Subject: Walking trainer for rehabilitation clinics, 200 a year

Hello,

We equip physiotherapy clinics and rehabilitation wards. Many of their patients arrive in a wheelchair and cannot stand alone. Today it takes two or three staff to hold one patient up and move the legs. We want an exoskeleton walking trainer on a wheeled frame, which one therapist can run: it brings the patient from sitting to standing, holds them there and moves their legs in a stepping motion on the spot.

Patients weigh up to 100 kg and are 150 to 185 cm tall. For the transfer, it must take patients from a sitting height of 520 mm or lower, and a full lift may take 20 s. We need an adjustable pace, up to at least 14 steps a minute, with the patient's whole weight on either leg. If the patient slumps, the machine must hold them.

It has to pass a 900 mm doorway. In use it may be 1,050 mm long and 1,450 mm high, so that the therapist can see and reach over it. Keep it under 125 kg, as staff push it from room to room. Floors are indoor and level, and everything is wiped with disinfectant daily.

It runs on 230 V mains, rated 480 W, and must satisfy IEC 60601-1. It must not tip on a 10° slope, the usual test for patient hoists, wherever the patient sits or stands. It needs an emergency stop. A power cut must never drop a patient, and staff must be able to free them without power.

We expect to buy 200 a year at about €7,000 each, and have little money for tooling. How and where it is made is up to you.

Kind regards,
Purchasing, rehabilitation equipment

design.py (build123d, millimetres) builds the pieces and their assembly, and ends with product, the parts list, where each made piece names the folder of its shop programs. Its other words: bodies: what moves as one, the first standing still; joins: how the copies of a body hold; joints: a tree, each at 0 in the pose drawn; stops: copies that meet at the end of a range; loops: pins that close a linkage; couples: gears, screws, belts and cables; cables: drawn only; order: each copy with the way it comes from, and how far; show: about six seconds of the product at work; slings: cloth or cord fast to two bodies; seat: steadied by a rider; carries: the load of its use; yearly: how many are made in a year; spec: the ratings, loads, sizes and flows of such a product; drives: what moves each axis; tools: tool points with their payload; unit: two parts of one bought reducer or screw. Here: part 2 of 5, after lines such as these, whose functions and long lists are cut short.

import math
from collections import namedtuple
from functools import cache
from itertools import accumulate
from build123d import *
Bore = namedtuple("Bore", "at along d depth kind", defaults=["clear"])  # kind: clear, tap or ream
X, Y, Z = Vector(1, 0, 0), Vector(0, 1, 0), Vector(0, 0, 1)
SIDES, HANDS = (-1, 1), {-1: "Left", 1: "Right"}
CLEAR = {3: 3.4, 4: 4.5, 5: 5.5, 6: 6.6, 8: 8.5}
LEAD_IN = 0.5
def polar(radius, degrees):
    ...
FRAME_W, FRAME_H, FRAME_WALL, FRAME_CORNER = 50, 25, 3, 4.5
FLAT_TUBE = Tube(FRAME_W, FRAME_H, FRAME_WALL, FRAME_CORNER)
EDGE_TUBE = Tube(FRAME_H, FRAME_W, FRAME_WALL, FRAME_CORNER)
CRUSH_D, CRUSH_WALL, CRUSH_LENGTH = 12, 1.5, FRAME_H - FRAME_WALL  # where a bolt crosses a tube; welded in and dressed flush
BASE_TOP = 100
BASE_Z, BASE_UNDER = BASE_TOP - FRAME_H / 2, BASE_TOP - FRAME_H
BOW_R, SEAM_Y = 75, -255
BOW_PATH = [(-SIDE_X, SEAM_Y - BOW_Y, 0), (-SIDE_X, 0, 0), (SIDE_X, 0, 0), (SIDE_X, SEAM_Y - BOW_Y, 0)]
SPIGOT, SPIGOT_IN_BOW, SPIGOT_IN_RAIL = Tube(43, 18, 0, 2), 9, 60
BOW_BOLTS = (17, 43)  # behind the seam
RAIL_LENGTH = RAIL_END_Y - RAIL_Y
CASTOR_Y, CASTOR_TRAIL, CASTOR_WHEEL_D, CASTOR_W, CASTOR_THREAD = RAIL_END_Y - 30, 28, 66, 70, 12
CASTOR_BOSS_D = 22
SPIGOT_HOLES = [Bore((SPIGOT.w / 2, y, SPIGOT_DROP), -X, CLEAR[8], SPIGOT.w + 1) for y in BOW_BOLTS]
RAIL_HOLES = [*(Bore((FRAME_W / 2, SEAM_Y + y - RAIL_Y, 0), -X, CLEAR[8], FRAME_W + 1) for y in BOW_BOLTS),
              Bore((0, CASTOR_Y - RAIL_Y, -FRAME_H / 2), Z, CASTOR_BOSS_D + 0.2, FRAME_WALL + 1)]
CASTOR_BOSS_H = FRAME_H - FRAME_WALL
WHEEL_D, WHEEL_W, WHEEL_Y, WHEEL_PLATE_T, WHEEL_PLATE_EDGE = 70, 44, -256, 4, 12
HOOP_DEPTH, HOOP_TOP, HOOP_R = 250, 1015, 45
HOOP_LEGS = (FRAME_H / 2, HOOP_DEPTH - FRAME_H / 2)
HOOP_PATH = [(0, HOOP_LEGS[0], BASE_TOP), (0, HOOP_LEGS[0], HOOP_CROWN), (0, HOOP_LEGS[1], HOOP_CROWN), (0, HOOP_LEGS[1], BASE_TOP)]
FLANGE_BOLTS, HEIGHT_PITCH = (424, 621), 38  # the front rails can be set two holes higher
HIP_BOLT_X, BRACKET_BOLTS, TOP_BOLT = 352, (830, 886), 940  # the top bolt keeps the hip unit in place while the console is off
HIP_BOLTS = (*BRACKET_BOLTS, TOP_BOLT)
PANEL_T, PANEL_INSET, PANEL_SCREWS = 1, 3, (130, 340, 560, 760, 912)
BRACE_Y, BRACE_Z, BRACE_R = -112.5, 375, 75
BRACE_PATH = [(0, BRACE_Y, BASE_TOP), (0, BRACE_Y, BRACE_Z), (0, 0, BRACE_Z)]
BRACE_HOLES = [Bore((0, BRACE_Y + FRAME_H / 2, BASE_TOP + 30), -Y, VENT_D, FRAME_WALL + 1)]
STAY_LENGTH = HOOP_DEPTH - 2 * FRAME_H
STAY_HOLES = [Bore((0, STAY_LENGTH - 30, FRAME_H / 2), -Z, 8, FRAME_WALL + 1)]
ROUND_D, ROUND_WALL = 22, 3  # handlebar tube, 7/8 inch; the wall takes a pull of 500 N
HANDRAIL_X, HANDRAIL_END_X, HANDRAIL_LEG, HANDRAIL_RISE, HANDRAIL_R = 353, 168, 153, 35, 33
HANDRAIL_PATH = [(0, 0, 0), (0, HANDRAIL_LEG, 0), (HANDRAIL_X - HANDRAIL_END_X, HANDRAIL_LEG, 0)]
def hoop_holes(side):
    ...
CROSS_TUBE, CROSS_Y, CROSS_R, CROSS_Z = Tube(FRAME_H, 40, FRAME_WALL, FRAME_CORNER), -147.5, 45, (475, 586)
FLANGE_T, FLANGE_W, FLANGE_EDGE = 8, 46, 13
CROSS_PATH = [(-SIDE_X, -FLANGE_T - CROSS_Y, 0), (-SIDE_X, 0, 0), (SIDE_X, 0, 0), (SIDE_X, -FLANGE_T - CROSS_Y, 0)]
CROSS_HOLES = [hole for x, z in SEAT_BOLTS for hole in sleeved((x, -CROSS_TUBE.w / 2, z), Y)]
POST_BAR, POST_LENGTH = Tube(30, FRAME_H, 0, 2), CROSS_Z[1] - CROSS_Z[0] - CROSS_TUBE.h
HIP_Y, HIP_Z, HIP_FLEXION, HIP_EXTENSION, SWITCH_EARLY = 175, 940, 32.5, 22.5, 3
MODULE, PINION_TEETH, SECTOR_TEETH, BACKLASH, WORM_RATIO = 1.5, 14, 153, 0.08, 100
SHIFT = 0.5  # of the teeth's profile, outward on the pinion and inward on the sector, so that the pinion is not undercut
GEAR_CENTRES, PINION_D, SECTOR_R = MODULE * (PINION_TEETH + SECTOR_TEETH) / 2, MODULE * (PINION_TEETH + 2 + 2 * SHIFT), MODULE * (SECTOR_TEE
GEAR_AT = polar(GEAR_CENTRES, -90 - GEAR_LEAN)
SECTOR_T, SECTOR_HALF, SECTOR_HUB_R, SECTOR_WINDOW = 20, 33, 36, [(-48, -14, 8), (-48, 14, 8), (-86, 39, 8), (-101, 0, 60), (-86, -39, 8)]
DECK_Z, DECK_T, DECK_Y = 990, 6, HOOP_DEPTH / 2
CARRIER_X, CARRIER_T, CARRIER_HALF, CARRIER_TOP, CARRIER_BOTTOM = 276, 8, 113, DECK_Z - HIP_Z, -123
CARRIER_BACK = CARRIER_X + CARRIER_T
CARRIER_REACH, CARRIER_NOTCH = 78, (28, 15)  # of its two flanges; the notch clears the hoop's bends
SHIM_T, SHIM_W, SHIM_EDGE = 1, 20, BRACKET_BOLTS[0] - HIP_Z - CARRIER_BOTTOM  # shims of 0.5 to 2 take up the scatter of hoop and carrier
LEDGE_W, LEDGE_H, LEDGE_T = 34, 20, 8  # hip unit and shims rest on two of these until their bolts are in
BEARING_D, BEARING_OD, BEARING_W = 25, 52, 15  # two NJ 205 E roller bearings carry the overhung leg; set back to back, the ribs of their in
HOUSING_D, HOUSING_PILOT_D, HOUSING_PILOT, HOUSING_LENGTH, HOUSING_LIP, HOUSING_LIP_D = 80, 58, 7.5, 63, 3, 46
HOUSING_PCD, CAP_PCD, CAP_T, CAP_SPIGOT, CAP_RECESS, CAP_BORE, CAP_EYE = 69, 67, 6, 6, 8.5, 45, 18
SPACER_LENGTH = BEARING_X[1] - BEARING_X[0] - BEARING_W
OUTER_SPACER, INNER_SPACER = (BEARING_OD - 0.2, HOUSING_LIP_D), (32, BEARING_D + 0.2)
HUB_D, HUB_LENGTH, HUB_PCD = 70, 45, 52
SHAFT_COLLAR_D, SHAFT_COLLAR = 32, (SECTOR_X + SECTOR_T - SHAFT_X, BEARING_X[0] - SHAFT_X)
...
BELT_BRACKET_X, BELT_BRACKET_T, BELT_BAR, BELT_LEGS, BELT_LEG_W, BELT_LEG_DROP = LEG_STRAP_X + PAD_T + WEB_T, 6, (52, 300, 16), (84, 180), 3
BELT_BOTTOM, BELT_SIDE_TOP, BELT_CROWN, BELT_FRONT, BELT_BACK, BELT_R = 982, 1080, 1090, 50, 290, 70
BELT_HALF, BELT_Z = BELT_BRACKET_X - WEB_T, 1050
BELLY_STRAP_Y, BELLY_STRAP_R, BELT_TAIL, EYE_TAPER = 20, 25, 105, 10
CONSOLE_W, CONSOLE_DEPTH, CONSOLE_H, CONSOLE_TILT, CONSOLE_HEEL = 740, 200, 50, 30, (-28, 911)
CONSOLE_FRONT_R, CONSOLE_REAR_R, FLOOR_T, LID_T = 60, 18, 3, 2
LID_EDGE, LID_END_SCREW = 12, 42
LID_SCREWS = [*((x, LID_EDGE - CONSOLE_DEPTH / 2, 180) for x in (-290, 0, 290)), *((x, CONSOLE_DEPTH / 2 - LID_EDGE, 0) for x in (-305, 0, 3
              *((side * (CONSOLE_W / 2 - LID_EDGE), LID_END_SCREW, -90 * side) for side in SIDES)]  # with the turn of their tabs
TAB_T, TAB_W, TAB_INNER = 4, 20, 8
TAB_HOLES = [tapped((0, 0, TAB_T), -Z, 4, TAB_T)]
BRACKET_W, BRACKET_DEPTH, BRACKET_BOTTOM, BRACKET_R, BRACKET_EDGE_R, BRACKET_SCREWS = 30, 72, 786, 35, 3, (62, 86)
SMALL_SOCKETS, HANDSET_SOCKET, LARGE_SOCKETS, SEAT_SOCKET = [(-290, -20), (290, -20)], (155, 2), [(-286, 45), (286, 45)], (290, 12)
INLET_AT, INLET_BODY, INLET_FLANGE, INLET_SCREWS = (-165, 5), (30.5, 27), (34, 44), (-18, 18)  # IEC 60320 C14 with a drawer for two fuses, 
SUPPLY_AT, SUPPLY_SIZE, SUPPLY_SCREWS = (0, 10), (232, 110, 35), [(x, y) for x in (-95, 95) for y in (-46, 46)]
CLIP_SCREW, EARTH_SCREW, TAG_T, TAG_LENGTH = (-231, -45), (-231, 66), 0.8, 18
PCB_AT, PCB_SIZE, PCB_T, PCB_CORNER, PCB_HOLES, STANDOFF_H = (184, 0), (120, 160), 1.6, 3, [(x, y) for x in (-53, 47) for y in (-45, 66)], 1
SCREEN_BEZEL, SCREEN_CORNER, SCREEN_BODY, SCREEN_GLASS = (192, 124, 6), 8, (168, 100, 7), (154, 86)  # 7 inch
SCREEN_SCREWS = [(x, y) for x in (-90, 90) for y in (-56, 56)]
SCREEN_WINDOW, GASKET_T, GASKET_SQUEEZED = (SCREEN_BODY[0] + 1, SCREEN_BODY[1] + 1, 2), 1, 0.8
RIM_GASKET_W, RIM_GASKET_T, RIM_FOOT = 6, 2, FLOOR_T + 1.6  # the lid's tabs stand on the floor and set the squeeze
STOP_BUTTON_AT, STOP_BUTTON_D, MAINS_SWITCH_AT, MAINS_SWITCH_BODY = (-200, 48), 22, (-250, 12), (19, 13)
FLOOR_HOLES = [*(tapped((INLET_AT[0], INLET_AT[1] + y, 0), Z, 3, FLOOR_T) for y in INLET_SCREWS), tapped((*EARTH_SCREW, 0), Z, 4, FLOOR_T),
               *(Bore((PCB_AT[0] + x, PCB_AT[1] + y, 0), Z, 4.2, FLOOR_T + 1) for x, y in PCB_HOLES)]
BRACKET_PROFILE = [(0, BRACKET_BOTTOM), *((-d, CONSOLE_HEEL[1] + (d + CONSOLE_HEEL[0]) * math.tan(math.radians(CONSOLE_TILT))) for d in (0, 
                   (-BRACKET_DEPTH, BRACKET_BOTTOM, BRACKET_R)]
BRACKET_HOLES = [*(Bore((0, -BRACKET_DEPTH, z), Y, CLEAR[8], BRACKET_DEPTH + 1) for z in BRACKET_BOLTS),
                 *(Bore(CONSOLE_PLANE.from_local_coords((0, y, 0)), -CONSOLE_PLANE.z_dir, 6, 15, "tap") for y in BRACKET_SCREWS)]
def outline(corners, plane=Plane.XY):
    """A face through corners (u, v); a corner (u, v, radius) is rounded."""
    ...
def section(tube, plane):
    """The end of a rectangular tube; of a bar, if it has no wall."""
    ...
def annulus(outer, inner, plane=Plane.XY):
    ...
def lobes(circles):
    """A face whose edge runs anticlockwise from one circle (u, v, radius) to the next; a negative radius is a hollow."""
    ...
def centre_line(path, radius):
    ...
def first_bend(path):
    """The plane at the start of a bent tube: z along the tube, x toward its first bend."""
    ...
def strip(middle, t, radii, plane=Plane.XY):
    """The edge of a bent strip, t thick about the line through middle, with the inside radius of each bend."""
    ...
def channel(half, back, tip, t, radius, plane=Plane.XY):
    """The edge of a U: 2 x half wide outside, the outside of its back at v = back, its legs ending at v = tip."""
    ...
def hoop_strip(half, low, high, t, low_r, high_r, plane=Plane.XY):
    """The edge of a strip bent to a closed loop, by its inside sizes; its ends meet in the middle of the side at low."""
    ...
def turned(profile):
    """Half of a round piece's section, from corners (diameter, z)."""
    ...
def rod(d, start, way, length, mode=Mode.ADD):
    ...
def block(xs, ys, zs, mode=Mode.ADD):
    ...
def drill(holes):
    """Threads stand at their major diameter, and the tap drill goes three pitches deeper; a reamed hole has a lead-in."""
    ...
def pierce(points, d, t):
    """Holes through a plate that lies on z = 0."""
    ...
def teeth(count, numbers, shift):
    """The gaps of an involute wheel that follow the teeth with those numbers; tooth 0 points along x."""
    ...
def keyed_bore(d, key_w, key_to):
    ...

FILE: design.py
def keyseat(d, width, depth, length, middle):
    """A round-ended seat for a key, on the +x side of a shaft that stands along z."""
    with BuildSketch(Plane.YZ.offset(d / 2 - depth)) as seat:
        with Locations((0, middle)):
            SlotOverall(length, width, rotation=90)
    return seat.sketch


def sleeve_profile(outer, inner, length, edge=LEAD_IN):
    """Corners of a ring with its four edges broken."""
    return [(inner + 2 * edge, 0), (outer - 2 * edge, 0), (outer, edge), (outer, length - edge), (outer - 2 * edge, length),
            (inner + 2 * edge, length), (inner, length - edge), (inner, edge)]


def bush_profile(seat_d, bore, length, flange):
    """Corners of a flanged bush; the flange stands on z = 0 and the seat points down."""
    d, edge = seat_d + BUSH_PRESS, 0.3
    return [(bore + 2 * edge, -length), (d - 2 * edge, -length), (d, edge - length), (d, 0), (BUSH_FLANGE_D, 0), (BUSH_FLANGE_D, flange),
            (bore + 2 * edge, flange), (bore, flange - edge), (bore, edge - length)]


# ---- Base and side frames
def make_base_bow():
    with BuildPart() as bow:
        sweep(section(FLAT_TUBE, first_bend(BOW_PATH)), centre_line(BOW_PATH, BOW_R))
    return bow.part


def make_bow_spigot():
    with BuildPart() as spigot:
        extrude(section(SPIGOT, Plane.XZ.offset(SPIGOT_IN_BOW)), -(SPIGOT_IN_BOW + SPIGOT_IN_RAIL))
        drill(SPIGOT_HOLES)
    return spigot.part


def make_base_rail():
    with BuildPart() as rail:
        extrude(section(FLAT_TUBE, Plane.XZ), -RAIL_LENGTH)
        drill(RAIL_HOLES)
    return rail.part


def make_castor_boss():
    with BuildPart() as boss:
        revolve(turned(sleeve_profile(CASTOR_BOSS_D, CASTOR_THREAD, CASTOR_BOSS_H)), Axis.Z)
    return boss.part


def make_wheel_plate():
    """About the wheel's axle; two of these carry a front wheel, and their bolts hold the bow."""
    (front, rear), up, edge = (SEAM_Y + y - WHEEL_Y for y in BOW_BOLTS), BASE_Z - WHEEL_D / 2, WHEEL_PLATE_EDGE
    with BuildPart() as plate:
        extrude(outline([(-edge - 2, -edge, 10), (rear - edge, -edge, 10), (rear + edge, up / 2, 20), (rear + edge, up + edge, 6),
                         (front - edge, up + edge, 6), (front - edge, up / 2 + 6, 10), (-edge - 2, edge, 10)]), WHEEL_PLATE_T)
        pierce([(0, 0), (front, up), (rear, up)], CLEAR[8], WHEEL_PLATE_T)
    return plate.part


def make_right_hoop():
    with BuildPart() as hoop:
        sweep(section(EDGE_TUBE, first_bend(HOOP_PATH)), centre_line(HOOP_PATH, HOOP_R))
        drill(hoop_holes(1))
    return hoop.part


def make_left_hoop():
    right = make_right_hoop()
    with BuildPart() as hoop:
        mirror(right, Plane.YZ)
    return hoop.part


def make_crush_sleeve():
    with BuildPart() as sleeve:
        extrude(annulus(CRUSH_D, CRUSH_D - 2 * CRUSH_WALL), CRUSH_LENGTH)
    return sleeve.part


def make_brace():
    with BuildPart() as brace:
        sweep(section(EDGE_TUBE, first_bend(BRACE_PATH)), centre_line(BRACE_PATH, BRACE_R))
        drill(BRACE_HOLES)
    return brace.part


def make_stay():
    with BuildPart() as stay:
        extrude(section(FLAT_TUBE, Plane.XZ), -STAY_LENGTH)
        drill(STAY_HOLES)
    return stay.part


def make_handrail():
    with BuildPart() as rail:
        sweep(annulus(ROUND_D, ROUND_D - 2 * ROUND_WALL, first_bend(HANDRAIL_PATH)), centre_line(HANDRAIL_PATH, HANDRAIL_R))
    return rail.part


def make_side_panel():
    near, far, low, high = PANEL_INSET, HOOP_DEPTH - PANEL_INSET, BASE_TOP + PANEL_INSET, HOOP_TOP - PANEL_INSET
    crown = HOOP_R + FRAME_H / 2 - PANEL_INSET
    with BuildPart() as panel:
        extrude(outline([(near, low, 5), (far, low, 5), (far, high, crown), (near, high, crown)]), PANEL_T)
        pierce([(y, z) for y in HOOP_LEGS for z in PANEL_SCREWS], CLEAR[5], PANEL_T)
    return panel.part


def make_front_rail():
    with BuildPart() as rail:
        sweep(section(CROSS_TUBE, first_bend(CROSS_PATH)), centre_line(CROSS_PATH, CROSS_R))
        drill(CROSS_HOLES)
    return rail.part


def make_rail_flange():
    span = FLANGE_BOLTS[1] - FLANGE_BOLTS[0]
    with BuildPart() as flange:
        with BuildSketch():
            RectangleRounded(FLANGE_W, span + 2 * FLANGE_EDGE, 6)
        extrude(amount=FLANGE_T)
        pierce([(0, way * span / 2) for way in SIDES], CLEAR[8], FLANGE_T)
    return flange.part


def make_centre_post():
    with BuildPart() as post:
        extrude(section(POST_BAR, Plane.XY), POST_LENGTH)
    return post.part


# ---- Hip unit. These pieces lie about the hip axis, with z pointing outward
def make_hip_carrier():
    """The web that carries spindle and gearmotor; the left one is turned over."""
    with BuildPart() as carrier:
        with BuildSketch():
            with Locations((DECK_Y - HIP_Y, (CARRIER_TOP + CARRIER_BOTTOM) / 2)):
                RectangleRounded(2 * CARRIER_HALF, CARRIER_TOP - CARRIER_BOTTOM, 3)
        extrude(amount=CARRIER_T)
        pierce([(0, 0)], HOUSING_PILOT_D, CARRIER_T)
        pierce([GEAR_AT], GEARBOX_PILOT_D, CARRIER_T)
        drill(CARRIER_HOLES)
    return carrier.part


def make_carrier_flange():
    """Its x runs outward from the carrier's back."""
    notch_x, notch_z = CARRIER_NOTCH
    with BuildPart() as flange:
        extrude(outline([(0, CARRIER_BOTTOM), (CARRIER_REACH, CARRIER_BOTTOM, 3), (CARRIER_REACH, notch_z, 3), (notch_x, notch_z, 6), (notch_x, CARRIER_TOP), (0, CARRIER_TOP)]), CARRIER_T)
        pierce([(LEAD_X - CARRIER_BACK, CORD_GRIP_Z - HIP_Z)], LEAD_HOLE_D, CARRIER_T)
        drill(CARRIER_FLANGE_HOLES)
    return flange.part


def make_carrier_ledge():
    with BuildPart() as ledge:
        with BuildSketch():
            RectangleRounded(LEDGE_W, LEDGE_H, 3)
        extrude(amount=LEDGE_T)
    return ledge.part


def make_carrier_shim():
    """About its lowest bolt."""
    span = HIP_BOLTS[-1] - HIP_BOLTS[0]
    with BuildPart() as shim:
        with BuildSketch():
            with Locations((0, span / 2)):
                RectangleRounded(SHIM_W, span + 2 * SHIM_EDGE, 3)
        extrude(amount=SHIM_T)
        pierce([(0, z - HIP_BOLTS[0]) for z in HIP_BOLTS], CLEAR[8], SHIM_T)
    return shim.part


def make_hip_deck():
    """Its x runs outward from the cover's inner face; the left one is turned over."""
    with BuildPart() as deck:
        extrude(outline([(0, -BOX_HALF, BOX_BEND + BOX_T), (BOX_OUT - BOX_X, -BOX_HALF, 2), (BOX_OUT - BOX_X, BOX_HALF, 2), (0, BOX_HALF, BOX_BEND + BOX_T)]), DECK_T)
        pierce([(DECK_SCREW_X - BOX_X, y) for y in DECK_SCREWS], CLEAR[5], DECK_T)
    return deck.part


def housing_profile():
    pilot, shoulder, e = HOUSING_PILOT_D - 0.04, HOUSING_LIP - HOUSING_PILOT, LEAD_IN
    return [(GREASE_GAP_D, -HOUSING_PILOT), (pilot - 2 * e, -HOUSING_PILOT), (pilot, e - HOUSING_PILOT), (pilot, 0), (HOUSING_D - 2 * e, 0), (HOUSING_D, e),
            (HOUSING_D, HOUSING_LENGTH - e), (HOUSING_D - 2 * e, HOUSING_LENGTH), (BEARING_OD + 2 * e, HOUSING_LENGTH), (BEARING_OD, HOUSING_LENGTH - e),
            (BEARING_OD, shoulder), (HOUSING_LIP_D, shoulder), (HOUSING_LIP_D, shoulder - LIP_RELIEF), (GREASE_GAP_D, shoulder - LIP_RELIEF)]


def make_bearing_housing():
    with BuildPart() as housing:
        revolve(turned(housing_profile()), Axis.Z)
        drill(HOUSING_HOLES)
    return housing.part


def cap_profile():
    spigot, e = OUTER_SPACER[0], LEAD_IN
    return [(CAP_BORE, -CAP_SPIGOT), (spigot - 2 * e, -CAP_SPIGOT), (spigot, e - CAP_SPIGOT), (spigot, 0), (HOUSING_D - 2 * e, 0), (HOUSING_D, e),
            (HOUSING_D, CAP_T - e), (HOUSING_D - 2 * e, CAP_T), (CAP_EYE, CAP_T), (CAP_EYE, CAP_RECESS - CAP_SPIGOT), (CAP_BORE, CAP_RECESS - CAP_SPIGOT)]


def make_bearing_cap():
    with BuildPart() as cap:
        revolve(turned(cap_profile()), Axis.Z)
        drill(CAP_HOLES)
    return cap.part


def make_outer_spacer():
    with BuildPart() as spacer:
        revolve(turned(sleeve_profile(*OUTER_SPACER, SPACER_LENGTH)), Axis.Z)
    return spacer.part


def make_inner_spacer():
    with BuildPart() as spacer:
        revolve(turned(sleeve_profile(*INNER_SPACER, SPACER_LENGTH)), Axis.Z)
    return spacer.part


def shaft_profile():
    (collar_a, collar_b), groove_end, e = SHAFT_COLLAR, SHAFT_GROOVE + SHAFT_GROOVE_W, 1
    return [(0, 0), (SHAFT_SLIP_D - 2 * e, 0), (SHAFT_SLIP_D, e), (SHAFT_SLIP_D, collar_a), (SHAFT_COLLAR_D, collar_a), (SHAFT_COLLAR_D, collar_b),
            (SHAFT_SEAT_D, collar_b), (SHAFT_SEAT_D, SHAFT_GROOVE), (SHAFT_GROOVE_D, SHAFT_GROOVE), (SHAFT_GROOVE_D, groove_end), (SHAFT_SEAT_D, groove_end),
            (SHAFT_SEAT_D, SHAFT_LENGTH - e), (SHAFT_SEAT_D - 2 * e, SHAFT_LENGTH), (0, SHAFT_LENGTH)]


def make_hip_shaft():
    with BuildPart() as shaft:
        revolve(turned(shaft_profile()), Axis.Z)
        drill([Bore((0, 0, 0), Z, 8, SHAFT_THREAD, "tap"), Bore((0, 0, SHAFT_LENGTH), -Z, HOLDER_D, HOLDER_SUNK)])
        extrude(keyseat(BEARING_D, KEY_W, KEY_DEPTH, KEY_LENGTH, KEY_AT), SHAFT_COLLAR_D / 2, mode=Mode.SUBTRACT)
    return shaft.part


def holder_profile():
    d, e = HOLDER_D - 0.06, LEAD_IN
    return [(0, 0), (d - 2 * e, 0), (d, e), (d, HOLDER_LENGTH - e), (d - 2 * e, HOLDER_LENGTH), (0, HOLDER_LENGTH)]


def make_magnet_holder():
    with BuildPart() as holder:
        revolve(turned(holder_profile()), Axis.Z)
        drill([Bore((0, 0, HOLDER_LENGTH), -Z, ANGLE_SEAT_D, ANGLE_SEAT)])
    return holder.part


def sector_blank():
    with BuildPart() as sector:
        with BuildSketch() as blank:
            with BuildLine():
                rim = CenterArc((0, 0), SECTOR_R, 180 - SECTOR_HALF, 2 * SECTOR_HALF)
                Polyline(rim @ 0, (0, 0), rim @ 1)
            make_face()
            Circle(SECTOR_HUB_R)
            fillet([v for v in blank.vertices() if v.X < 0 and abs(Vector(v).length - SECTOR_HUB_R) < 0.01 and abs(v.Y) > 1], 6)
            add(outline(SECTOR_WINDOW[::-1]), mode=Mode.SUBTRACT)
        extrude(amount=SECTOR_T)
        drill(SECTOR_HOLES)
    return sector.part


def make_gear_sector():
    """The keyway points along x, the teeth the other way."""
    blank, reach = sector_blank(), math.ceil(SECTOR_HALF * SECTOR_TEETH / 360)
    with BuildPart() as sector:
        add(blank)
        extrude(keyed_bore(BEARING_D, KEY_W, KEYWAY_TO), SECTOR_T, mode=Mode.SUBTRACT)
        extrude(teeth(SECTOR_TEETH, range(SECTOR_TEETH // 2 - reach, SECTOR_TEETH // 2 + reach + 1), -SHIFT), SECTOR_T, mode=Mode.SUBTRACT)
    return sector.part


def pinion_profile():
    d, groove_end, e = PINION_SHAFT_D, PINION_GROOVE + PINION_GROOVE_W, LEAD_IN
    return [(0, 0), (PINION_D - 2 * e, 0), (PINION_D, e), (PINION_D, PINION_W - e), (PINION_D - 2 * e, PINION_W), (d, PINION_W),
            (d, PINION_GROOVE), (PINION_GROOVE_D, PINION_GROOVE), (PINION_GROOVE_D, groove_end), (d, groove_end),
            (d, PINION_LENGTH - e), (d - 2 * e, PINION_LENGTH), (0, PINION_LENGTH)]


def make_pinion():
    with BuildPart() as pinion:
        revolve(turned(pinion_profile()), Axis.Z)
        extrude(keyseat(OUTPUT_D, PINION_KEY, PINION_KEY_DEPTH, PINION_KEY_LENGTH, PINION_KEY_AT), PINION_KEY, mode=Mode.SUBTRACT)
        extrude(teeth(PINION_TEETH, range(PINION_TEETH), SHIFT), PINION_W, mode=Mode.SUBTRACT)
    return pinion.part


def stop_profile():
    spigot, e = STOP_SPIGOT_D - 0.1, LEAD_IN
    return [(0, -STOP_SPIGOT), (spigot - 2 * e, -STOP_SPIGOT), (spigot, e - STOP_SPIGOT), (spigot, 0), (STOP_D, 0), (STOP_D, STOP_LENGTH - e), (STOP_D - 2 * e, STOP_LENGTH), (0, STOP_LENGTH)]


def make_stop_sleeve():
    """Welded into the carrier; its free end carries the guard."""
    with BuildPart() as sleeve:
        revolve(turned(stop_profile()), Axis.Z)
        drill([Bore((0, 0, STOP_LENGTH), -Z, 6, STOP_THREAD, "tap")])
    return sleeve.part


def make_right_gear_guard():
    """A tray that shuts the gears off from the slot in which the thigh swings; the deck closes its top."""
    t, relief, half, middle = GUARD_T, 3 * GUARD_T, (GUARD_ENDS[1] - GUARD_ENDS[0]) / 2, sum(GUARD_ENDS) / 2
    with BuildPart() as guard:
        extrude(channel(half, 0, STOP_LENGTH, t, t, Plane((middle, GUARD_TOP, 0), X, -Y)), GUARD_TOP - GUARD_BOTTOM - relief)
        extrude(strip([(0, t / 2), (GUARD_BOTTOM, t / 2), (GUARD_BOTTOM, STOP_LENGTH)], t, [t], Plane.YZ.offset(middle)), half - relief, both=True)
        pierce([(0, 0)], HUB_D + 8, t)
        pierce(STOPS, CLEAR[6], t)
    return guard.part


def make_left_gear_guard():
    right = make_right_gear_guard()
    with BuildPart() as guard:
        mirror(right, Plane.YZ)
    return guard.part


def make_right_hip_cover():
    """Its x runs outward from its inner face, and z up from the floor."""
    reach, t, inset = BOX_OUT - BOX_X, BOX_T, BOX_BEND + BOX_T + 1
    wall_top, front, (lip_in, lip_down) = DECK_Z - inset + 1, t / 2 - BOX_HALF, polar(BOX_LIP, 90 - BOX_LIP_ANGLE)
    fold = BOX_BOTTOM + lip_down
    with BuildPart() as cover:
        extrude(channel(BOX_HALF, 0, -reach, t, BOX_BEND, Plane((0, 0, BOX_BOTTOM), x_dir=Y, z_dir=Z)), wall_top - BOX_BOTTOM)
        block((0, reach), (BOX_HALF - inset, BOX_HALF), (BOX_BOTTOM, BOX_REAR_BOTTOM), Mode.SUBTRACT)
        for way in SIDES:
            block((inset, reach), (way * BOX_HALF, way * (BOX_HALF - t)), (wall_top, DECK_Z))
        extrude(strip([(t / 2, wall_top - 1), (t / 2, DECK_Z - t / 2), (BOX_FLANGE, DECK_Z - t / 2)], t, [BOX_BEND], Plane.XZ), BOX_HALF - inset, both=True)
        block((inset - 1, reach), (-BOX_HALF, t - BOX_HALF), (BOX_BOTTOM, fold + 2 * t), Mode.SUBTRACT)
        extrude(strip([(front, fold + 2 * t), (front, fold), (front + lip_in, BOX_BOTTOM)], t, [BOX_BEND], Plane.YZ.offset(inset + 1)), reach - inset - 1)
        rod(LOCK_ACCESS_D, (0, LOCK_AXIS.Y - DECK_Y, LOCK_AXIS.Z), X, t, Mode.SUBTRACT)
        with BuildSketch(Plane.XZ.offset(BOX_HALF)):  # open to the edge, so that the cover comes off and the leads stay
            with Locations((LEAD_X - BOX_X + LEAD_HOLE_D, LEAD_Z)):
                SlotCenterToCenter(2 * LEAD_HOLE_D, LEAD_HOLE_D)
        extrude(amount=-t, mode=Mode.SUBTRACT)
        for y in DECK_SCREWS:
            rod(6.4, (DECK_SCREW_X - BOX_X, y, DECK_Z), -Z, t, Mode.SUBTRACT)  # for an M5 clinch nut
    return cover.part


def make_left_hip_cover():
    right = make_right_hip_cover()
    with BuildPart() as cover:
        mirror(right, Plane.YZ)
    return cover.part


# ---- Legs
def make_thigh_hub():
    with BuildPart() as hub:
        revolve(turned(sleeve_profile(HUB_D, BEARING_D, HUB_LENGTH)), Axis.Z)
        extrude(keyed_bore(BEARING_D, KEY_W, KEYWAY_TO), HUB_LENGTH, mode=Mode.SUBTRACT)
        drill(HUB_HOLES)
    return hub.part


def make_end_washer():
    with BuildPart() as washer:
        extrude(annulus(END_WASHER_D, CLEAR[8]), END_WASHER_T)
    return washer.part


def make_thigh():
    """Hangs from the hip axis; its top end is coped to the hub."""
    top = -math.sqrt((HUB_D / 2) ** 2 - (THIGH_TUBE.h / 2 - 1) ** 2)
    with BuildPart() as thigh:
        extrude(section(THIGH_TUBE, Plane.XY.offset(top)), -(THIGH_LENGTH + THIGH_OVERHANG + top))
        rod(HUB_D, (-THIGH_TUBE.w, 0, 0), X, 2 * THIGH_TUBE.w, Mode.SUBTRACT)
        drill(THIGH_HOLES)
    return thigh.part


def make_thigh_gusset():
    """About the hip axis; it stands on the thigh's rear face and runs into the hub."""
    face = THIGH_TUBE.h / 2
    with BuildPart() as gusset:
        extrude(outline([(face, -GUSSET_DROP), (face + GUSSET_TOE, -GUSSET_DROP), polar(HUB_D / 2 + GUSSET_TOE, -GUSSET_HEEL), polar(face / polar(1, GUSSET_HEEL)[0], -GUSSET_HEEL)]), GUSSET_T)
        pierce([(0, 0)], HUB_D, GUSSET_T)
    return gusset.part


def make_thigh_lug():
    """About the hip axis; it stands on the thigh's front face and the hub, and drives the rocker's rod."""
    face = -THIGH_TUBE.h / 2
    with BuildPart() as lug:
        extrude(lobes([(*ROD_ENDS[0], EYE_R), *THIGH_LUG_HOLLOWS, (face, GUSSET_TOE - GUSSET_DROP, GUSSET_TOE), (face, 0, -face)]), THIGH_LUG_T)
        block((face, HUB_D), (-HUB_D - GUSSET_DROP, 0), (0, THIGH_LUG_T), Mode.SUBTRACT)
        pierce([(0, 0)], HUB_D, THIGH_LUG_T)
        drill(THIGH_LUG_HOLES)
    return lug.part


def make_knee_block():
    """Fills the thigh's end and carries the knee pin; its nose stops the knee when it is 3 degrees past straight."""
    half, back = THIGH_TUBE.w / 2, BLOCK_PLUG.h / 2
    with BuildPart() as knee:
        extrude(section(BLOCK_PLUG, Plane.XY.offset(-THIGH_OVERHANG)), THIGH_OVERHANG + BLOCK_TOP)
        chamfer(knee.edges().group_by(Axis.Z)[-1], LEAD_IN)
        extrude(outline([(-half, -BLOCK_NOSE, 2), (half, -BLOCK_NOSE, 2), (half, back, 2), (-half, back, 2)], Plane.XY.offset(-THIGH_OVERHANG)), -BLOCK_FLANGE_T)
        drill(BLOCK_HOLES)
    return knee.part

def knee_pin_profile():
    d, e = KNEE_PIN_D - PIN_PLAY / 2, LEAD_IN
    return [(0, -KNEE_HEAD_H), (KNEE_HEAD_D - 2 * e, -KNEE_HEAD_H), (KNEE_HEAD_D, e - KNEE_HEAD_H), (KNEE_HEAD_D, 0), (d, 0),
            (d, KNEE_PIN_LENGTH - e), (d - 2 * e, KNEE_PIN_LENGTH), (0, KNEE_PIN_LENGTH)]


def make_knee_pin():
    with BuildPart() as pin:
        revolve(turned(knee_pin_profile()), Axis.Z)
        drill([Bore((0, 0, KNEE_PIN_LENGTH), -Z, 8, KNEE_THREAD, "tap")])
    return pin.part


def make_knee_bush():
    with BuildPart() as bush:
        revolve(turned(bush_profile(KNEE_BUSH_D, KNEE_PIN_D + BUSH_OVERSIZE, KNEE_BUSH_LENGTH, KNEE_BUSH_FLANGE)), Axis.Z)
    return bush.part


def make_outer_cheek():
    half = SHANK_TUBE.h / 2
    with BuildPart() as cheek:
        extrude(outline([(-half, CHEEK_BOTTOM, 8), (half, CHEEK_BOTTOM, 8), (CHEEK_R, CHEEK_R, 18), (-CHEEK_R, CHEEK_R, 18)]), OUTER_CHEEK_T)
        drill(OUTER_CHEEK_HOLES)
    return cheek.part


def make_inner_cheek():
    with BuildPart() as cheek:
        extrude(outline(INNER_CHEEK), INNER_CHEEK_T)
        drill(INNER_CHEEK_HOLES)
    return cheek.part


def dowel_profile():
    d, e = DOWEL_D + DOWEL_PRESS, LEAD_IN
    return [(0, 0), (d - 2 * e, 0), (d, e), (d, DOWEL_LENGTH - e), (d - 2 * e, DOWEL_LENGTH), (0, DOWEL_LENGTH)]


def make_cheek_dowel():
    with BuildPart() as dowel:
        revolve(turned(dowel_profile()), Axis.Z)
        drill([Bore((0, 0, z), way * Z, 6, DOWEL_THREAD, "tap") for z, way in ((0, 1), (DOWEL_LENGTH, -1))])
    return dowel.part


def flat_link(length, holes):
    """Stands on its lower pin."""
    with BuildPart() as link:
        with BuildSketch():
            with Locations((0, length / 2)):
                SlotCenterToCenter(length, LINK_W, rotation=90)
        extrude(amount=LINK_T)
        drill(holes)
    return link.part


def make_knee_link():
    return flat_link(LINK_LENGTH, LINK_HOLES)


def make_rocker_rod():
    return flat_link(ROCKER_ROD_LENGTH, ROCKER_ROD_HOLES)


def make_knee_rocker():
    """About its pivot; it carries the lock and the lever's stop pin."""
    with BuildPart() as rocker:
        extrude(lobes([(0, 0, ROCKER_HUB_R), (*LOCK_AT, LOCK_BOSS_R), ROCKER_HOLLOW, (*ROCKER_EYE, EYE_R)]), ROCKER_T)
        drill(ROCKER_HOLES)
    return rocker.part


def make_knee_lever():
    """About its pivot. Unlocked, the lock's pin rides on its tail, and drops in again when the knee is straight."""
    slack = math.degrees((LEVER_SLOT_W - LEVER_STOP_D) / 2 / LEVER_STOP_R)
    start, end = LOCK_ANGLE - LEVER_RISE - 1, LOCK_ANGLE + LEVER_FALL - slack
    with BuildPart() as lever:
        extrude(lobes([(0, 0, ROCKER_HUB_R), (*LEVER_EYE, LOCK_BOSS_R), (*polar(LOCK_R, LOCK_ANGLE + LEVER_FALL), LEVER_TAIL_R)]), LEVER_T)
        with BuildSketch():
            SlotArc(CenterArc((0, 0), LEVER_STOP_R, start, end - start, mode=Mode.PRIVATE), LEVER_SLOT_W)
        extrude(amount=LEVER_T, mode=Mode.SUBTRACT)
        drill(LEVER_HOLES)
    return lever.part


def rocker_bush_profile():
    """The flange stands on z = 0; below it come the rocker's seat and the lever's journal."""
    seat, journal, bore, edge = ROCKER_BUSH_D + BUSH_PRESS, ROCKER_BUSH_D - PIN_PLAY / 2, ROCKER_SCREW_D + BUSH_OVERSIZE, 0.3
    end, top = LEVER_X - ROCKER_FACE, ROCKER_BUSH_FLANGE
    return [(bore + 2 * edge, end), (journal - 2 * edge, end), (journal, end + edge), (journal, -ROCKER_T), (seat, edge - ROCKER_T), (seat, 0),
            (ROCKER_BUSH_FLANGE_D, 0), (ROCKER_BUSH_FLANGE_D, top), (bore + 2 * edge, top), (bore, top - edge), (bore, end + edge)]


def make_rocker_bush():
    with BuildPart() as bush:
        revolve(turned(rocker_bush_profile()), Axis.Z)
    return bush.part


def make_rocker_post():
    with BuildPart() as post:
        extrude(section(ROCKER_POST, Plane.XY), ROCKER_POST_LENGTH)
        drill(ROCKER_POST_HOLES)
    return post.part


def make_rocker_column():
    with BuildPart() as column:
        extrude(section(FLAT_TUBE, Plane.XY), COLUMN_LENGTH)
        drill(COLUMN_HOLES)
    return column.part


def make_shank():
    """Hangs from the knee axis; the cuff is set along its slot."""
    with BuildPart() as shank:
        extrude(section(SHANK_TUBE, Plane.XY.offset(SHANK_TOP)), SHANK_BOTTOM - SHANK_TOP)
        with BuildSketch(Plane.XZ):
            with Locations((0, sum(SHANK_SLOT) / 2)):
                SlotCenterToCenter(SHANK_SLOT[0] - SHANK_SLOT[1], SLOT_W, rotation=90)
        extrude(amount=SHANK_TUBE.h, mode=Mode.SUBTRACT)
        drill(SHANK_HOLES)
    return shank.part


def make_shank_collar():
    """Stands on the plane of the shank's mouth; its welds are dressed flush there."""
    with BuildPart() as collar:
        extrude(section(SHANK_COLLAR, Plane.XY), SHANK_COLLAR_H)
    return collar.part


def make_knee_stop():
    with BuildPart() as stop:
        half = STOP_PLATE_W / 2
        extrude(outline([(-half, -STOP_PLATE_H, 3), (half, -STOP_PLATE_H, 3), (half, 0, 1), (-half, 0, 1)]), STOP_PLATE_T)
        pierce([(0, 1 - STOP_PLATE_H)], STOP_NOTCH_D, STOP_PLATE_T)
    return stop.part


def make_slider():
    with BuildPart() as slider:
        extrude(section(SLIDER_TUBE, Plane.XY.offset(-SLIDER_SUNK)), SLIDER_SUNK + SLIDER_LENGTH)
        drill(SLIDER_HOLES)
    return slider.part


def make_foot_bracket():
    """Its x runs outward from the middle of the footplate; the left one is turned over."""
    sole, half, front, end = FOOT_W / 2, FOOT_BRACKET_W / 2, FOOT_BRACKET_FRONT, FOOT_BRACKET_END
    with BuildPart() as bracket:
        extrude(outline([(-sole, front, 8), (sole, front, 8), (sole, -half, 8), (end, -half, 4), (end, half, 4), (-sole, half, 8)]), FOOT_BRACKET_T)
        with BuildSketch():
            with Locations((LEG_X - FOOT_X, 0)):
                RectangleRounded(SLIDER_TUBE.w + 0.3, SLIDER_TUBE.h + 0.3, SLIDER_TUBE.r)
        extrude(amount=FOOT_BRACKET_T, mode=Mode.SUBTRACT)
        drill(FOOT_BRACKET_HOLES)
    return bracket.part


def make_footplate():
    half, (side_from, side_to) = FOOT_W / 2, FOOT_SIDES
    with BuildPart() as plate:
        extrude(channel(FOOT_SIDE_OUT, 0, FOOT_SIDE_H, FOOT_T, FOOT_T, Plane.XZ.offset(-side_to)), side_to - side_from)
        fillet(plate.edges().filter_by(Axis.X).group_by(Axis.Z)[-1], 10)
        with BuildSketch():
            add(outline([(-half, FOOT_TOE, FOOT_CORNER), (half, FOOT_TOE, FOOT_CORNER), (half, FOOT_HEEL - half), (-half, FOOT_HEEL - half)]))
            with Locations((0, FOOT_HEEL - half)):
                Circle(half)
        extrude(amount=FOOT_T)
        with BuildSketch():
            with Locations(*((u, 0) for u in FOOT_SCREWS)):
                SlotCenterToCenter(FOOT_SLOT, CLEAR[6])
        extrude(amount=FOOT_T, mode=Mode.SUBTRACT)
        with BuildSketch(Plane.YZ):
            with Locations((STRAP_Y, STRAP_SLOT_Z)):
                SlotCenterToCenter(*STRAP_SLOT)
        extrude(amount=FOOT_SIDE_OUT, both=True, mode=Mode.SUBTRACT)
    return plate.part


def make_heel_cup():
    """About the centre of the heel's round."""
    d = HEEL_D
    with BuildPart() as cup:
        with BuildSketch():
            add(annulus(d, d - 2 * HEEL_T))
            Rectangle(d, d, align=(Align.CENTER, Align.MAX), mode=Mode.SUBTRACT)
            with Locations(*((way * (d - HEEL_T) / 2, -HEEL_LEG / 2) for way in SIDES)):
                Rectangle(HEEL_T, HEEL_LEG)
        extrude(amount=HEEL_H)
        fillet(cup.edges().filter_by(Axis.X).group_by(Axis.Y)[0].group_by(Axis.Z)[-1], 6)
    return cup.part


def make_instep_strap():
    """Padded webbing, x outward: from its ring through both slots of the footplate, over the foot, through the ring and back on itself."""
    t, (arch, inner_r, outer_r) = STRAP_T, STRAP_ARCH
    floor, dip, side, near, far = FOOT_T + t / 2, FOOT_W / 2 - t - 0.5, FOOT_SIDE_OUT + 2 * t, RING_X + 2 * t, RING_X - 2 * t
    low, high = (RING_Z + way * (RING_SIZE[1] - RING_WIRE - t) / 2 for way in SIDES)
    slot, tail = STRAP_SLOT_Z + (STRAP_SLOT[1] - t) / 2, STRAP_TOP + t + LAP_GAP  # it bears on the slots' upper edges
    middle = [(near, slot + t + 1), (near, low), (far, low), (far, slot), (-dip, slot), (-dip, floor), (dip, floor), (dip, slot), (side, slot),
              (side, STRAP_TOP), (near, STRAP_TOP), (near, high), (far, high), (far, tail), (near + inner_r + LAP, tail)]
    with BuildPart() as strap:
        extrude(strip(middle, t, [*[t] * 8, arch, inner_r, t, t, outer_r], Plane.XZ), STRAP_W / 2, both=True)
    return strap.part


def make_cuff_bracket():
    """About the shank's middle, x outward."""
    t = CUFF_BRACKET_T
    foot, step, face = -(SHANK_TUBE.h + t) / 2, CUFF_BRACKET_STEP - LEG_X, CUFF_FRONT - SHELL_T - t / 2
    with BuildPart() as bracket:
        extrude(strip([(SHANK_TUBE.w / 2 - SHANK_TUBE.r, foot), (step, foot), (step, face), (CUFF_BRACKET_END - LEG_X, face)], t, [CUFF_BRACKET_R] * 2), CUFF_BRACKET_H / 2, both=True)
        drill(CUFF_BRACKET_HOLES)
        with BuildSketch(Plane.XZ.offset(-face)):
            with Locations((CUFF_X - LEG_X, 0)):
                SlotCenterToCenter(CUFF_SLOT, CUFF_SLOT_W)
        extrude(amount=t, both=True, mode=Mode.SUBTRACT)
    return bracket.part


def make_nut_plate():
    with BuildPart() as plate:
        with BuildSketch():
            RectangleRounded(NUT_PLATE_W, NUT_PLATE_H, 3)
        extrude(amount=NUT_PLATE_T)
        drill(NUT_PLATE_HOLES)
    return plate.part


def make_cuff_shell():
    """About the middle of the face that the pad lies on, x outward."""
    ends = []
    for way, wrap in zip(SIDES, SHELL_WRAP):
        tangent = (CUFF_R + SHELL_T / 2) * math.tan(math.radians(wrap / 2))
        corner, (du, dv) = way * (CUFF_FLAT / 2 + tangent), polar(tangent + 8, wrap)
        ends.append([(corner, -SHELL_T / 2), (corner + way * du, dv - SHELL_T / 2)][::way])
    with BuildPart() as shell:
        extrude(strip(ends[0] + ends[1], SHELL_T, [CUFF_R] * 2), SHELL_H / 2, both=True)
        fillet([e for e in shell.edges().filter_by(GeomType.LINE) if abs(e.length - SHELL_T) < 0.01 and any((e.center() - Vector(*p, e.center().Z)).length < 0.01 for p in (ends[0][0], ends[1][1]))], 6)
        drill(SHELL_HOLES)
    return shell.part


def make_right_cuff_pad():
    """Spacer fabric round the shin, with an ear on each side of the knee."""
    ear_from = CUFF_R + 1
    with BuildPart() as pad:
        extrude(channel(CUFF_HALF, 0, ear_from, PAD_T, CUFF_R - PAD_T, Plane.XY.offset(PAD_BOTTOM)), PAD_TOP - PAD_BOTTOM)
        for way, ear in zip(SIDES, PAD_EARS):
            extrude(outline([(ear_from, PAD_BOTTOM), (PAD_BACK, PAD_BOTTOM, 25), (PAD_BACK, PAD_TOP, 18), ((ear_from + PAD_BACK) / 2, ear, 22), (ear_from, PAD_TOP)],
                            Plane.YZ.offset(way * (CUFF_HALF - PAD_T / 2))), PAD_T / 2, both=True)
    return pad.part


def make_left_cuff_pad():
    right = make_right_cuff_pad()
    with BuildPart() as pad:
        mirror(right, Plane.YZ)
    return pad.part


def lining(half, back, way, radius, low, high):
    """Foam inside the curve of a fabric pad, whose inside has these sizes."""
    with BuildPart() as foam:
        extrude(channel(half, back, back + way * (radius + 0.5), LINING_T, radius - LINING_T, Plane.XY.offset(low + LINING_INSET)), high - low - 2 * LINING_INSET)
    return foam.part


def make_shin_lining():
    return lining(CUFF_HALF - PAD_T, PAD_T, 1, CUFF_R - PAD_T, PAD_BOTTOM, PAD_TOP)


def buckled_strap(start, radii, back, tail):
    """Webbing, x outward. From the points in start it turns a corner, lies along y = back, passes round a buckle's bar and ends in a tail at x = tail."""
    t, (side, before) = WEB_T, start[-1]
    way, bar = math.copysign(1, back - before), BUCKLE[0] / 2 - BUCKLE_BAR - 1.5 * t
    under, over = back + way * t / 2, back + way * (BUCKLE[2] + 1.5 * t)
    with BuildPart() as strap:
        extrude(strip([*start, (side, under), (bar, under), (bar, over), (tail, over)], t, [*radii, t, t]), WEB_W / 2, both=True)
    return strap.part


def make_calf_strap():
    """One is sewn on each ear of a cuff's pad."""
    return buckled_strap([(CUFF_HALF + WEB_T / 2, PAD_BACK - LAP)], [CALF_STRAP_R], CALF_STRAP_BACK, CALF_TAIL)


def make_leg_strap():
    """Padded webbing from the waist belt to the cuff."""
    with BuildPart() as strap:
        with BuildSketch():
            with Locations((0, sum(LEG_STRAP_ENDS) / 2)):
                RectangleRounded(LEG_STRAP_W, LEG_STRAP_ENDS[1] - LEG_STRAP_ENDS[0], 3)
        extrude(amount=LEG_STRAP_T)
    return strap.part


def pillow(corners, t, groove):
    """A foam dome with a groove in its flat back for the leg strap."""
    with BuildPart() as pad:
        rows = [outline([tuple(share * v for v in corner) for corner in corners], Plane.XY.offset(rise * t)) for rise, share in PILLOW_ROWS]
        loft(rows[:2])
        loft(rows[1:])
        Box(LEG_STRAP_W, 10 * LEG_STRAP_W, 2 * groove, mode=Mode.SUBTRACT)
    return pad.part


def make_side_pad():
    return pillow(SIDE_PAD, SIDE_PAD_T, LEG_STRAP_T / 2)


def make_knee_pad():
    return pillow(KNEE_PAD, KNEE_PAD_T, LEG_STRAP_T)


# ---- Seat lift
def make_seat_plate():
    with BuildPart() as plate:
        with BuildSketch():
            RectangleRounded(SEAT_PLATE_W, SEAT_PLATE_H, 5)
        extrude(amount=SEAT_PLATE_T)
        drill(SEAT_PLATE_HOLES)
    return plate.part


def make_seat_lug():
    half = SEAT_PLATE_H / 2
    with BuildPart() as lug:
        extrude(outline([(-LUG_REACH, -half), (LUG_R, -LUG_R, 12), (LUG_R, LUG_R, 12), (-LUG_REACH, half)]), LUG_T)
        drill(LUG_HOLES)
    return lug.part


def make_seat_arm():
    with BuildPart() as arm:
        sweep(section(ARM_TUBE, first_bend(ARM_PATH)), centre_line(ARM_PATH, ARM_R))
        drill(ARM_HOLES)
    return arm.part


def make_seat_hub():
    with BuildPart() as hub:
        revolve(turned(sleeve_profile(SEAT_HUB_D, SEAT_BUSH_D, SEAT_HUB_LENGTH)), Axis.Z)
    return hub.part


def make_seat_bush():
    with BuildPart() as bush:
        revolve(turned(bush_profile(SEAT_BUSH_D, SEAT_PIN_D, SEAT_BUSH_LENGTH, SEAT_BUSH_FLANGE)), Axis.Z)
    return bush.part


def make_rod_lug():
    with BuildPart() as lug:
        extrude(outline([(-ROD_LUG_R, -ROD_LUG_R, 11), (ROD_LUG_R - 2, -ROD_LUG_R, 14), *((u, ROD_LUG_DROP) for u in ROD_LUG_BASE[::-1])]), ROD_LUG_T)
        drill(ROD_LUG_HOLES)
    return lug.part


def clevis_pin_profile(groove):
    d, e, beyond, tip = SEAT_PIN_D - PIN_PLAY, LEAD_IN, groove + CLIP_GROOVE_W, groove + PIN_TIP
    return [(0, -PIN_HEAD_H), (PIN_HEAD_D - 2 * e, -PIN_HEAD_H), (PIN_HEAD_D, e - PIN_HEAD_H), (PIN_HEAD_D, 0), (d, 0), (d, groove),
            (CLIP_GROOVE_D, groove), (CLIP_GROOVE_D, beyond), (d, beyond), (d, tip - e), (d - 2 * e, tip), (0, tip)]


def make_rod_pin():
    with BuildPart() as pin:
        revolve(turned(clevis_pin_profile(ROD_PIN_GRIP)), Axis.Z)
    return pin.part


def make_pivot_pin():
    with BuildPart() as pin:
        revolve(turned(clevis_pin_profile(PIVOT_PIN_GRIP)), Axis.Z)
    return pin.part


def make_saddle_plate():
    width, front, rear = SADDLE_PLATE
    with BuildPart() as plate:
        with BuildSketch():
            with Locations((0, (front + rear) / 2)):
                RectangleRounded(width, rear - front, 15)
        extrude(amount=SADDLE_PLATE_T)
        pierce(SADDLE_SCREWS, CLEAR[6], SADDLE_PLATE_T)
    return plate.part


# ---- Upholstery: board, foam and cover
def pad_board(corners, screws):
    with BuildPart() as board:
        extrude(outline(corners), BOARD_T)
        pierce(screws, T_NUT_D, BOARD_T)
    return board.part


def cushion(corners, height, grow=0):
    """A block with a rounded top edge; grow adds a skin to its top and sides."""
    with BuildPart() as foam:
        with BuildSketch():
            add(outline(corners))
            if grow:
                offset(amount=grow)
        extrude(amount=height + grow)
        fillet(foam.edges().group_by(Axis.Z)[-1], PAD_EDGE_R + grow)
    return foam.part


def pad_cover(corners, foam):
    outside, inside = cushion(corners, BOARD_T + foam, COVER_T), cushion(corners, BOARD_T + foam)
    with BuildPart() as cover:
        add(outside)
        add(inside, mode=Mode.SUBTRACT)
    return cover.part


def make_saddle_board():
    return pad_board(SADDLE, SADDLE_SCREWS)


def make_saddle_foam():
    return cushion(SADDLE, SADDLE_FOAM)


def make_saddle_cover():
    return pad_cover(SADDLE, SADDLE_FOAM)


def make_arm_board():
    return pad_board(ARM_PAD, ARM_SCREWS)


def make_arm_foam():
    return cushion(ARM_PAD, ARM_FOAM)


def make_arm_cover():
    return pad_cover(ARM_PAD, ARM_FOAM)


# ---- Armrests and waist belt
def make_post_sleeve():
    with BuildPart() as sleeve:
        extrude(annulus(SLEEVE_D, SLEEVE_D - 2 * SLEEVE_WALL), SLEEVE_LENGTH)
        drill(SLEEVE_HOLES)
    return sleeve.part


def knob_boss_profile():
    spigot, e = SLEEVE_WALL - 0.5, LEAD_IN
    return [(8, -spigot), (KNOB_SPIGOT_D, -spigot), (KNOB_SPIGOT_D, 0), (KNOB_BOSS_D, 0), (KNOB_BOSS_D, KNOB_BOSS_LENGTH - e),
            (KNOB_BOSS_D - 2 * e, KNOB_BOSS_LENGTH), (8, KNOB_BOSS_LENGTH)]


def make_knob_boss():
    with BuildPart() as boss:
        revolve(turned(knob_boss_profile()), Axis.Z)
    return boss.part


def make_grip_post():
    with BuildPart() as post:
        extrude(annulus(ROUND_D, ROUND_D - 2 * ROUND_WALL), GRIP_POST_TOP - POST_FOOT)
        drill(POST_HOLES)
    return post.part


def make_rear_post():
    with BuildPart() as post:
        extrude(annulus(ROUND_D, ROUND_D - 2 * ROUND_WALL), ARM_PLATE_Z - POST_FOOT)
        drill(POST_HOLES)
    return post.part


def make_arm_plate():
    """About the front edge of the pad, x outward; the left one is turned over."""
    inner, outer, post, nose = BELT_BRACKET_X - ARM_PAD_X, ARM_PAD_W / 2 - 8, POST_X - ARM_PAD_X, POST_Y[0] - ARM_PAD_Y
    with BuildPart() as plate:
        extrude(outline([(inner, -12, 3), (post - 22, -12, 4), (post - 18, nose - 18, 15), (post + 18, nose - 18, 15), (post + 22, 4, 8), (outer, 4, 14),
                         (outer, ARM_PAD_LENGTH - 12, 14), (inner, ARM_PAD_LENGTH - 12, 14)]), ARM_PLATE_T)
        pierce([(post, nose)], ROUND_D + 0.3, ARM_PLATE_T)
        pierce(ARM_SCREWS, CLEAR[6], ARM_PLATE_T)
    return plate.part


def make_belt_bracket():
    """A bar under the arm plate, with two legs, each with a closed slot for a strap."""
    (front, rear, bar), half = BELT_BAR, BELT_LEG_W / 2
    legs = [(y + u, v, r) for y in BELT_LEGS for u, v, r in ((-half, -bar, 6), (-half, -BELT_LEG_DROP, 10), (half, -BELT_LEG_DROP, 10), (half, -bar, 6))]
    with BuildPart() as bracket:
        with BuildSketch():
            add(outline([(front, 0), (front, -bar, 5), *legs, (rear - 30, -bar, 10), (rear, -5), (rear, 0)]))
            with Locations(*((y, BELT_Z - ARM_PLATE_Z) for y in BELT_LEGS)):
                RectangleRounded(*WEB_SLOT, 1.5, mode=Mode.SUBTRACT)
        extrude(amount=BELT_BRACKET_T)
    return bracket.part


def make_waist_belt():
    """Spacer fabric round the user's back."""
    flat = BELT_HALF - PAD_T - BELT_R - 1
    with BuildPart() as belt:
        extrude(channel(BELT_HALF, BELT_BACK, BELT_FRONT, PAD_T, BELT_R, Plane.XY.offset(BELT_BOTTOM)), BELT_SIDE_TOP - BELT_BOTTOM)
        fillet(belt.edges().filter_by(Axis.X).group_by(Axis.Y)[0], 14)
        extrude(outline([(-flat, BELT_SIDE_TOP), (flat, BELT_SIDE_TOP), (flat / 2, BELT_CROWN, 150), (-flat / 2, BELT_CROWN, 150)], Plane.XZ.offset(-BELT_BACK)), PAD_T)
    return belt.part


def make_belt_lining():
    return lining(BELT_HALF - PAD_T, BELT_BACK - PAD_T, -1, BELT_R, BELT_BOTTOM, BELT_SIDE_TOP)


def harness_strap(leg, back, radius):
    """Its eye passes through the slot of a bracket's leg and round the bar; the eye's end is sewn back on the strap, round the corner."""
    t, way = WEB_T, math.copysign(1, back - leg)
    inner, outer, lap = BELT_HALF + t / 2, BELT_BRACKET_X + BELT_BRACKET_T + t / 2, BELT_HALF + 1.5 * t + LAP_GAP
    slot, edge, lap_back = leg + way * (WEB_SLOT[0] / 2 - 1.5 * t), leg + way * (BELT_LEG_W / 2 + t), back + way * (1.5 * t + LAP_GAP)
    run_on = max(LAP - math.pi / 2 * radius, 2 * t)
    eye = [(BELT_HALF - radius - run_on, lap_back), (lap, lap_back), (lap, edge + way * EYE_TAPER), (outer, edge), (outer, slot), (inner, slot)]
    return buckled_strap(eye, [radius + t + LAP_GAP, t, t, t, t, radius], back, BELT_TAIL)


def make_belly_strap():
    return harness_strap(BELT_LEGS[0], BELLY_STRAP_Y, BELLY_STRAP_R)


def make_belt_loop():
    """The strap round the user's back, over the belt's padding."""
    return harness_strap(BELT_LEGS[1], BELT_BACK, BELT_R + PAD_T)


# ---- Console
def console_outline():
    x, y = CONSOLE_W / 2, CONSOLE_DEPTH / 2
    return outline([(-x, -y, CONSOLE_FRONT_R), (x, -y, CONSOLE_FRONT_R), (x, y, CONSOLE_REAR_R), (-x, y, CONSOLE_REAR_R)])


def make_console_floor():
    with BuildPart() as floor:
        extrude(console_outline(), FLOOR_T)
        pierce([*(screw[:2] for screw in LID_SCREWS), CLIP_SCREW, *((SUPPLY_AT[0] + x, SUPPLY_AT[1] + y) for x, y in SUPPLY_SCREWS)], CLEAR[4], FLOOR_T)
        pierce([(side * HIP_BOLT_X, y) for side in SIDES for y in BRACKET_SCREWS], CLEAR[6], FLOOR_T)
        pierce([*SMALL_SOCKETS, HANDSET_SOCKET], 12.2, FLOOR_T)
        pierce([*LARGE_SOCKETS, SEAT_SOCKET], 16.2, FLOOR_T)
        with BuildSketch():
            with Locations(INLET_AT):
                RectangleRounded(INLET_BODY[0] + 0.5, INLET_BODY[1] + 0.5, 2)
        extrude(amount=FLOOR_T, mode=Mode.SUBTRACT)
        drill(FLOOR_HOLES)
    return floor.part


def make_console_rim():
    y = CONSOLE_DEPTH / 2 - LID_T
    with BuildPart() as rim:
        extrude(hoop_strip(CONSOLE_W / 2 - LID_T, y, -y, LID_T, CONSOLE_REAR_R - LID_T, CONSOLE_FRONT_R - LID_T), CONSOLE_H - RIM_FOOT - LID_T)
    return rim.part

def make_rim_gasket():
    """Seals the rim to the floor; it is notched for the lid's tabs."""
    with BuildPart() as gasket:
        with BuildSketch():
            add(console_outline())
            offset(amount=-RIM_GASKET_W, mode=Mode.SUBTRACT)
            with Locations(*(Location((x, y), turn) for x, y, turn in LID_SCREWS)):
                RectangleRounded(TAB_W + 2, 2 * (LID_EDGE - LID_T), 0.5, mode=Mode.SUBTRACT)
        extrude(amount=RIM_GASKET_T)
    return gasket.part


def make_console_top():
    with BuildPart() as top:
        extrude(console_outline(), LID_T)
        with BuildSketch():
            RectangleRounded(*SCREEN_WINDOW)
            with Locations(MAINS_SWITCH_AT):
                Rectangle(MAINS_SWITCH_BODY[0] + 0.2, MAINS_SWITCH_BODY[1] + 0.2)
        extrude(amount=LID_T, mode=Mode.SUBTRACT)
        pierce(SCREEN_SCREWS, CLEAR[3], LID_T)
        pierce([STOP_BUTTON_AT], STOP_BUTTON_D + 0.3, LID_T)
    return top.part


def make_screen_gasket():
    with BuildPart() as gasket:
        with BuildSketch():
            RectangleRounded(*SCREEN_BEZEL[:2], SCREEN_CORNER)
            RectangleRounded(*SCREEN_WINDOW, mode=Mode.SUBTRACT)
        extrude(amount=GASKET_T)
        pierce(SCREEN_SCREWS, CLEAR[3], GASKET_T)
    return gasket.part


def make_lid_tab():
    """Its y points to the rim."""
    half, wall = TAB_W / 2, LID_EDGE - LID_T
    with BuildPart() as tab:
        extrude(outline([(-half, -TAB_INNER, 5), (half, -TAB_INNER, 5), (half, wall), (-half, wall)]), TAB_T)
        drill(TAB_HOLES)
    return tab.part


def make_console_bracket():
    with BuildPart() as bracket:
        extrude(outline(BRACKET_PROFILE, Plane.YZ), BRACKET_W / 2, both=True)
        fillet(bracket.edges().filter_by(Axis.X, reverse=True), BRACKET_EDGE_R)
        drill(BRACKET_HOLES)
    return bracket.part


def make_controller_board():
    with BuildPart() as board:
        with BuildSketch():
            RectangleRounded(*PCB_SIZE, PCB_CORNER)
        extrude(amount=PCB_T)
        pierce(PCB_HOLES, 3.2, PCB_T)
    return board.part


# ---- Standard parts
CAP_HEADS = {4: (7, 3), 5: (8.5, 4), 6: (10, 5), 8: (13, 6)}  # ISO 4762: head diameter, key
BUTTON_HEADS = {3: (5.7, 2), 4: (7.6, 2.5), 5: (9.5, 3), 6: (10.5, 4), 8: (14, 5)}  # ISO 7380
